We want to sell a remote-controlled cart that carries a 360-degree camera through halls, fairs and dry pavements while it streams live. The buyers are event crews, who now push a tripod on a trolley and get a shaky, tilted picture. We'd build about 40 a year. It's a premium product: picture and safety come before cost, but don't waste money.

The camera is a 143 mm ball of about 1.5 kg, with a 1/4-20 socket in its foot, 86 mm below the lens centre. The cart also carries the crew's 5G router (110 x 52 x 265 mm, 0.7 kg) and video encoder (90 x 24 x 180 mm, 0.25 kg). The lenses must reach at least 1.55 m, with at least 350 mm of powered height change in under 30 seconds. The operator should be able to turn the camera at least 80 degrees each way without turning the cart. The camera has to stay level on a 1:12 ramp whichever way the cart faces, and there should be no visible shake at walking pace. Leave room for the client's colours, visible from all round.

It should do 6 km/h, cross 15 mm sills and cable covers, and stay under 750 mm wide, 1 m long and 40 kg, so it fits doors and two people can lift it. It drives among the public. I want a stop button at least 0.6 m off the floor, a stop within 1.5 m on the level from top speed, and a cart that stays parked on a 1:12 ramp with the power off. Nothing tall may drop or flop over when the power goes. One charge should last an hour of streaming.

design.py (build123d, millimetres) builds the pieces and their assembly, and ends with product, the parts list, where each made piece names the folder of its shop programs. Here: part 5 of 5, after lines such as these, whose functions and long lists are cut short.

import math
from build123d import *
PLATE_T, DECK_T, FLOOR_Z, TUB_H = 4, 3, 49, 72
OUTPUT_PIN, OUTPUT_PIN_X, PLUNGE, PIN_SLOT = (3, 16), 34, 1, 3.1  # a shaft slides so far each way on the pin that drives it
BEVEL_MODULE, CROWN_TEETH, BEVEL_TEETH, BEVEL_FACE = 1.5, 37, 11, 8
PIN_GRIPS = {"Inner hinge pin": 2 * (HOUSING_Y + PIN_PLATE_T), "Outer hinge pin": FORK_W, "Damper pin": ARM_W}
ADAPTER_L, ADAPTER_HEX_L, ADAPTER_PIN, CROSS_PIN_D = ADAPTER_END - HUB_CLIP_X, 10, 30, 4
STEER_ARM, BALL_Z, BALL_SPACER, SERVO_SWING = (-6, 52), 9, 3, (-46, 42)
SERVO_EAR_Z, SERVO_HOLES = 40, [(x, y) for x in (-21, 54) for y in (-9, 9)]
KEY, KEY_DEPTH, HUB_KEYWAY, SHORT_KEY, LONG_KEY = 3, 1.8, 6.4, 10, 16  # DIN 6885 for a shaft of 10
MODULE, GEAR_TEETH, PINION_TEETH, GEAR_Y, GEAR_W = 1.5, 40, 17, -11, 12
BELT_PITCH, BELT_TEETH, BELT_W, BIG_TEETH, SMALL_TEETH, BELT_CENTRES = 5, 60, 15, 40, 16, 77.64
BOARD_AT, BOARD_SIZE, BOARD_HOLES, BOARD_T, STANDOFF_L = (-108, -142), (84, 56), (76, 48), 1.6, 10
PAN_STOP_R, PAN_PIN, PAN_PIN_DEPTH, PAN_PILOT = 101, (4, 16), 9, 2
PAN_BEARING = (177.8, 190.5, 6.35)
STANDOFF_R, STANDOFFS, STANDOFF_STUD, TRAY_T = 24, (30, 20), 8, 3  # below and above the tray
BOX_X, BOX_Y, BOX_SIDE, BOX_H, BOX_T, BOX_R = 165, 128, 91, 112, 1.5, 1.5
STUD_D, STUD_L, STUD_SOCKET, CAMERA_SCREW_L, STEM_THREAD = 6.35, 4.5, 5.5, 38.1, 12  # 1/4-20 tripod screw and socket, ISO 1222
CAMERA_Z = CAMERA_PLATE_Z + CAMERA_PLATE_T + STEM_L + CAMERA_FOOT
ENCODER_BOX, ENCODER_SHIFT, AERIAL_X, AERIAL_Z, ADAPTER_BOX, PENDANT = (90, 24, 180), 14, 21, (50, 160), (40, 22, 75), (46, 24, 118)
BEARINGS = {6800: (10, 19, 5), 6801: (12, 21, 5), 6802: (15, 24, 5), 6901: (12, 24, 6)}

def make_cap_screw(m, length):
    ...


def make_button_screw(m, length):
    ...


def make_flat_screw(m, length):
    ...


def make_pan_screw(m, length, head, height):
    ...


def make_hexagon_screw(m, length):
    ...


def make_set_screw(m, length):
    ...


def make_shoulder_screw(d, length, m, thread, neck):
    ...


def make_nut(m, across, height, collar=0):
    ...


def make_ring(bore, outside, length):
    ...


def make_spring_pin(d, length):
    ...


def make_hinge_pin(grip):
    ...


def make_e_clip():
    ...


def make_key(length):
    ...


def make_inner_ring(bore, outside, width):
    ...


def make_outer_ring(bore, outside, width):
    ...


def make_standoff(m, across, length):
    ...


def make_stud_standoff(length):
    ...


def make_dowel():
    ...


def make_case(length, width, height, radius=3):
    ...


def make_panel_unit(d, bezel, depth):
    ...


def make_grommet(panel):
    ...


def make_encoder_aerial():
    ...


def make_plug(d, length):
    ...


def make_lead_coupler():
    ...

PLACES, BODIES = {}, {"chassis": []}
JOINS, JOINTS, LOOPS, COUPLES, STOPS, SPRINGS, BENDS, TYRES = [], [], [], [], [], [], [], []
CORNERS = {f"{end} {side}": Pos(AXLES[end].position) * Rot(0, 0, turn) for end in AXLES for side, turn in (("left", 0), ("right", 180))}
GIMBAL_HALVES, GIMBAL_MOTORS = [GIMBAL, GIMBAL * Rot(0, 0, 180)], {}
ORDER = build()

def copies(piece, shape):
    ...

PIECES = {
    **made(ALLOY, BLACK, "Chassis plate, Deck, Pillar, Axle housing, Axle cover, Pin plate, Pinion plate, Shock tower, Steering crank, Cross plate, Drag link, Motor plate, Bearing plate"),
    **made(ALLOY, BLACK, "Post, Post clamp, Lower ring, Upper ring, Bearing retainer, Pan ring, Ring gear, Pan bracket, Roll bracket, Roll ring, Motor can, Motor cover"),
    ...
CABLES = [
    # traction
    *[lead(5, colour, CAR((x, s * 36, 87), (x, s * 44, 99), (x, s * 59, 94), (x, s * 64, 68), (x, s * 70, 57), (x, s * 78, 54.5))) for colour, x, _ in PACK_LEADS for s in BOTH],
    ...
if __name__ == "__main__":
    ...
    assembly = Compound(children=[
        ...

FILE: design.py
        *copies("Video encoder", make_case(*ENCODER_BOX, 5)),  # Video encoder
        *copies("Encoder aerial", make_encoder_aerial()),  # Encoder aerial
        *copies("Power adapter", make_case(*ADAPTER_BOX, 5)),  # Power adapter
        *copies("Lift pendant", make_case(*PENDANT, 8)),  # Lift pendant
        *copies("Main button", make_panel_unit(22, 25, 24)),  # Main button
        *copies("Charge socket", make_panel_unit(12, 15, 18)),  # Charge socket
        *copies("Black plug", make_plug(20, 42)),  # Black plug
        *copies("Red plug", make_plug(12, 30)),  # Red plug
        *copies("Grommet", make_grommet(DECK_T)),  # Grommet
        *copies("Box grommet", make_grommet(BOX_T)),  # Box grommet
        *copies("Bearing 6800 outer ring", make_outer_ring(*BEARINGS[6800])),  # Bearing 6800 outer ring
        *copies("Bearing 6800 inner ring", make_inner_ring(*BEARINGS[6800])),  # Bearing 6800 inner ring
        *copies("Bearing 6801 outer ring", make_outer_ring(*BEARINGS[6801])),  # Bearing 6801 outer ring
        *copies("Bearing 6801 inner ring", make_inner_ring(*BEARINGS[6801])),  # Bearing 6801 inner ring
        *copies("Bearing 6802 outer ring", make_outer_ring(*BEARINGS[6802])),  # Bearing 6802 outer ring
        *copies("Bearing 6802 inner ring", make_inner_ring(*BEARINGS[6802])),  # Bearing 6802 inner ring
        *copies("Bearing 6901 outer ring", make_outer_ring(*BEARINGS[6901])),  # Bearing 6901 outer ring
        *copies("Bearing 6901 inner ring", make_inner_ring(*BEARINGS[6901])),  # Bearing 6901 inner ring
        *copies("Bearing KA070 outer ring", make_outer_ring(*PAN_BEARING)),  # Bearing KA070 outer ring
        *copies("Bearing KA070 inner ring", make_inner_ring(*PAN_BEARING)),  # Bearing KA070 inner ring
        *copies("Button screw M3x6", make_button_screw(3, 6)),  # Button screw M3x6
        *copies("Button screw M3x8", make_button_screw(3, 8)),  # Button screw M3x8
        *copies("Button screw M4x6", make_button_screw(4, 6)),  # Button screw M4x6
        *copies("Button screw M4x8", make_button_screw(4, 8)),  # Button screw M4x8
        *copies("Button screw M4x10", make_button_screw(4, 10)),  # Button screw M4x10
        *copies("Button screw M4x25", make_button_screw(4, 25)),  # Button screw M4x25
        *copies("Button screw M5x16", make_button_screw(5, 16)),  # Button screw M5x16
        *copies("Button screw M5x25", make_button_screw(5, 25)),  # Button screw M5x25
        *copies("Cap screw M3x16", make_cap_screw(3, 16)),  # Cap screw M3x16
        *copies("Cap screw M3x40", make_cap_screw(3, 40)),  # Cap screw M3x40
        *copies("Cap screw M4x16", make_cap_screw(4, 16)),  # Cap screw M4x16
        *copies("Cap screw M5x25", make_cap_screw(5, 25)),  # Cap screw M5x25
        *copies("Cap screw M5x30", make_cap_screw(5, 30)),  # Cap screw M5x30
        *copies("Cap screw M8x70", make_cap_screw(8, 70)),  # Cap screw M8x70
        *copies("Camera screw", make_cap_screw(STUD_D, CAMERA_SCREW_L)),  # Camera screw
        *copies("Flat screw M3x8", make_flat_screw(3, 8)),  # Flat screw M3x8
        *copies("Flat screw M3x12", make_flat_screw(3, 12)),  # Flat screw M3x12
        *copies("Flat screw M4x10", make_flat_screw(4, 10)),  # Flat screw M4x10
        *copies("Flat screw M4x12", make_flat_screw(4, 12)),  # Flat screw M4x12
        *copies("Flat screw M4x20", make_flat_screw(4, 20)),  # Flat screw M4x20
        *copies("Flat screw M6x20", make_flat_screw(6, 20)),  # Flat screw M6x20
        *copies("Flat screw M8x35", make_flat_screw(8, 35)),  # Flat screw M8x35
        *copies("Hexagon screw M4x10", make_hexagon_screw(4, 10)),  # Hexagon screw M4x10
        *copies("Set screw M3x4", make_set_screw(3, 4)),  # Set screw M3x4
        *copies("Set screw M4x5", make_set_screw(4, 5)),  # Set screw M4x5
        *copies("Set screw M4x8", make_set_screw(4, 8)),  # Set screw M4x8
        *copies("Set screw M5x5", make_set_screw(5, 5)),  # Set screw M5x5
        *copies("Set screw M5x8", make_set_screw(5, 8)),  # Set screw M5x8
        *copies("Pan screw M2.5x4", make_pan_screw(2.5, 4, 5, 2.1)),  # Pan screw M2.5x4
        *copies("Bead screw", make_pan_screw(2.9, 9.5, 5.5, 2.4)),  # Bead screw
        *copies("Shoulder screw 5x6", make_shoulder_screw(5, 6, 4, 8, 2)),  # Shoulder screw 5x6
        *copies("Shoulder screw 6x10", make_shoulder_screw(6, 10, 5, 9.5, 2.4)),  # Shoulder screw 6x10
        *copies("Lock nut M5", make_nut(5, 8, 4.7, 1.5)),  # Lock nut M5
        *copies("Wheel nut", make_nut(10, 16, 8.4, 3)),  # Wheel nut
        *copies("Thin nut M5", make_nut(5, 8, 2.5)),  # Thin nut M5
        *copies("Panel nut M12", make_nut(12, 14, 2)),  # Panel nut M12
        *copies("Panel nut M16", make_nut(16, 19, 2.5)),  # Panel nut M16
        *copies("Panel nut M22", make_nut(22, 25, 3)),  # Panel nut M22
        *copies("Washer M10", make_ring(10.5, 20, 2)),  # Washer M10
        *copies("Standoff M3x10", make_standoff(3, 5.5, STANDOFF_L)),  # Standoff M3x10
        *copies("Standoff M4x40", make_standoff(4, 7, SERVO_EAR_Z)),  # Standoff M4x40
        *copies("Stud standoff M4x30", make_stud_standoff(STANDOFFS[0])),  # Stud standoff M4x30
        *copies("Stud standoff M4x20", make_stud_standoff(STANDOFFS[1])),  # Stud standoff M4x20
        *copies("Ball spacer", make_ring(5.2, 8, BALL_SPACER)),  # Ball spacer
        *copies("Lead coupler", make_lead_coupler()),  # Lead coupler
        *copies("Inner hinge pin", make_hinge_pin(PIN_GRIPS["Inner hinge pin"])),  # Inner hinge pin
        *copies("Outer hinge pin", make_hinge_pin(PIN_GRIPS["Outer hinge pin"])),  # Outer hinge pin
        *copies("Damper pin", make_hinge_pin(PIN_GRIPS["Damper pin"])),  # Damper pin
        *copies("E-clip", make_e_clip()),  # E-clip
        *copies("Spring pin 3x16", make_spring_pin(*OUTPUT_PIN)),  # Spring pin 3x16
        *copies("Spring pin 4x16", make_spring_pin(*PAN_PIN)),  # Spring pin 4x16
        *copies("Spring pin 4x20", make_spring_pin(CROSS_PIN_D, 20)),  # Spring pin 4x20
        *copies("Dowel", make_dowel()),  # Dowel
        *copies("Short key", make_key(SHORT_KEY)),  # Short key
        *copies("Long key", make_key(LONG_KEY)),  # Long key
        *copies("Washer M4", make_ring(4.3, 9, 0.8)),  # Washer M4
        *copies("Pan screw M2.5x6", make_pan_screw(2.5, 6, 5, 2.1)),  # Pan screw M2.5x6
    ])

    one_turn = round(360 * BIG_TEETH / SMALL_TEETH * GEAR_TEETH / PINION_TEETH * CROWN_TEETH / BEVEL_TEETH)  # of the wheels, at the motor
    level = {f"{name} lower arm": 0 for name in CORNERS}
    product = {
        "name": "Camera buggy with stabilised lifting tower",
        "yearly": 40,
        "pieces": PIECES,
        "bodies": BODIES,
        "joins": JOINS,
        "joints": JOINTS,
        "stops": STOPS,
        "loops": LOOPS,
        "couples": COUPLES,
        "springs": SPRINGS,
        "bends": BENDS,
        "rolls": {"along": [0, -1, 0], "wheels": TYRES, "driven_by": "rear left wheel"},  # all four are driven
        "drives": [
            {"joint": "motor", "by": ["Drive motor-1", "Motor shaft-1"], "rated": 0.7, "peak": 0.7, "speed": 28500, "brake": True},  # as the controller limits it: 60 A and 8 km/h
            {"joint": "steering", "by": ["Servo-1", "Servo output-1"], "rated": 2.7, "peak": 5.4, "speed": 300},
            {"joint": "pan", "by": ["Pan motor-1", "Pan shaft-1"], "rated": 2.3, "peak": 4.5, "speed": 54},
            *[{"joint": axis, "by": motors[0], "rated": 2.5, "peak": 5, "speed": 60} for axis, motors in GIMBAL_MOTORS.items()],
            {"joint": "lift", "by": ["Actuator-1", "Ram-1"], "rated": 300, "peak": 300, "speed": 20, "brake": True},
        ],
        "tools": [{"on": "Camera-1", "at": [0, 0, CAMERA_Z], "payload_kg": 1.5}],
        "cables": CABLES,
        "order": ORDER,
        "show": [{"move": {**move, **level}, "seconds": seconds} for move, seconds in (
            ({"motor": -one_turn, "lift": 300}, 1.6),
            ({"steering": 40, "pan": 100}, 0.8),
            ({"steering": -44, "pan": 0}, 0.8),
            ({"steering": 0, "gimbal pitch": 10}, 0.6),
            ({"gimbal pitch": -10}, 0.7),
            ({"gimbal roll": 7, "gimbal pitch": -5}, 0.5),
            ({"gimbal roll": -6, "gimbal pitch": 0}, 0.6),
            ({"gimbal roll": 0, "lift": 0, "motor": 0}, 1.2))],
        "spec": {"grams": 30000, "mates": [["Camera screw-1", "1/4-20"]], "volts": 14.8},
    }
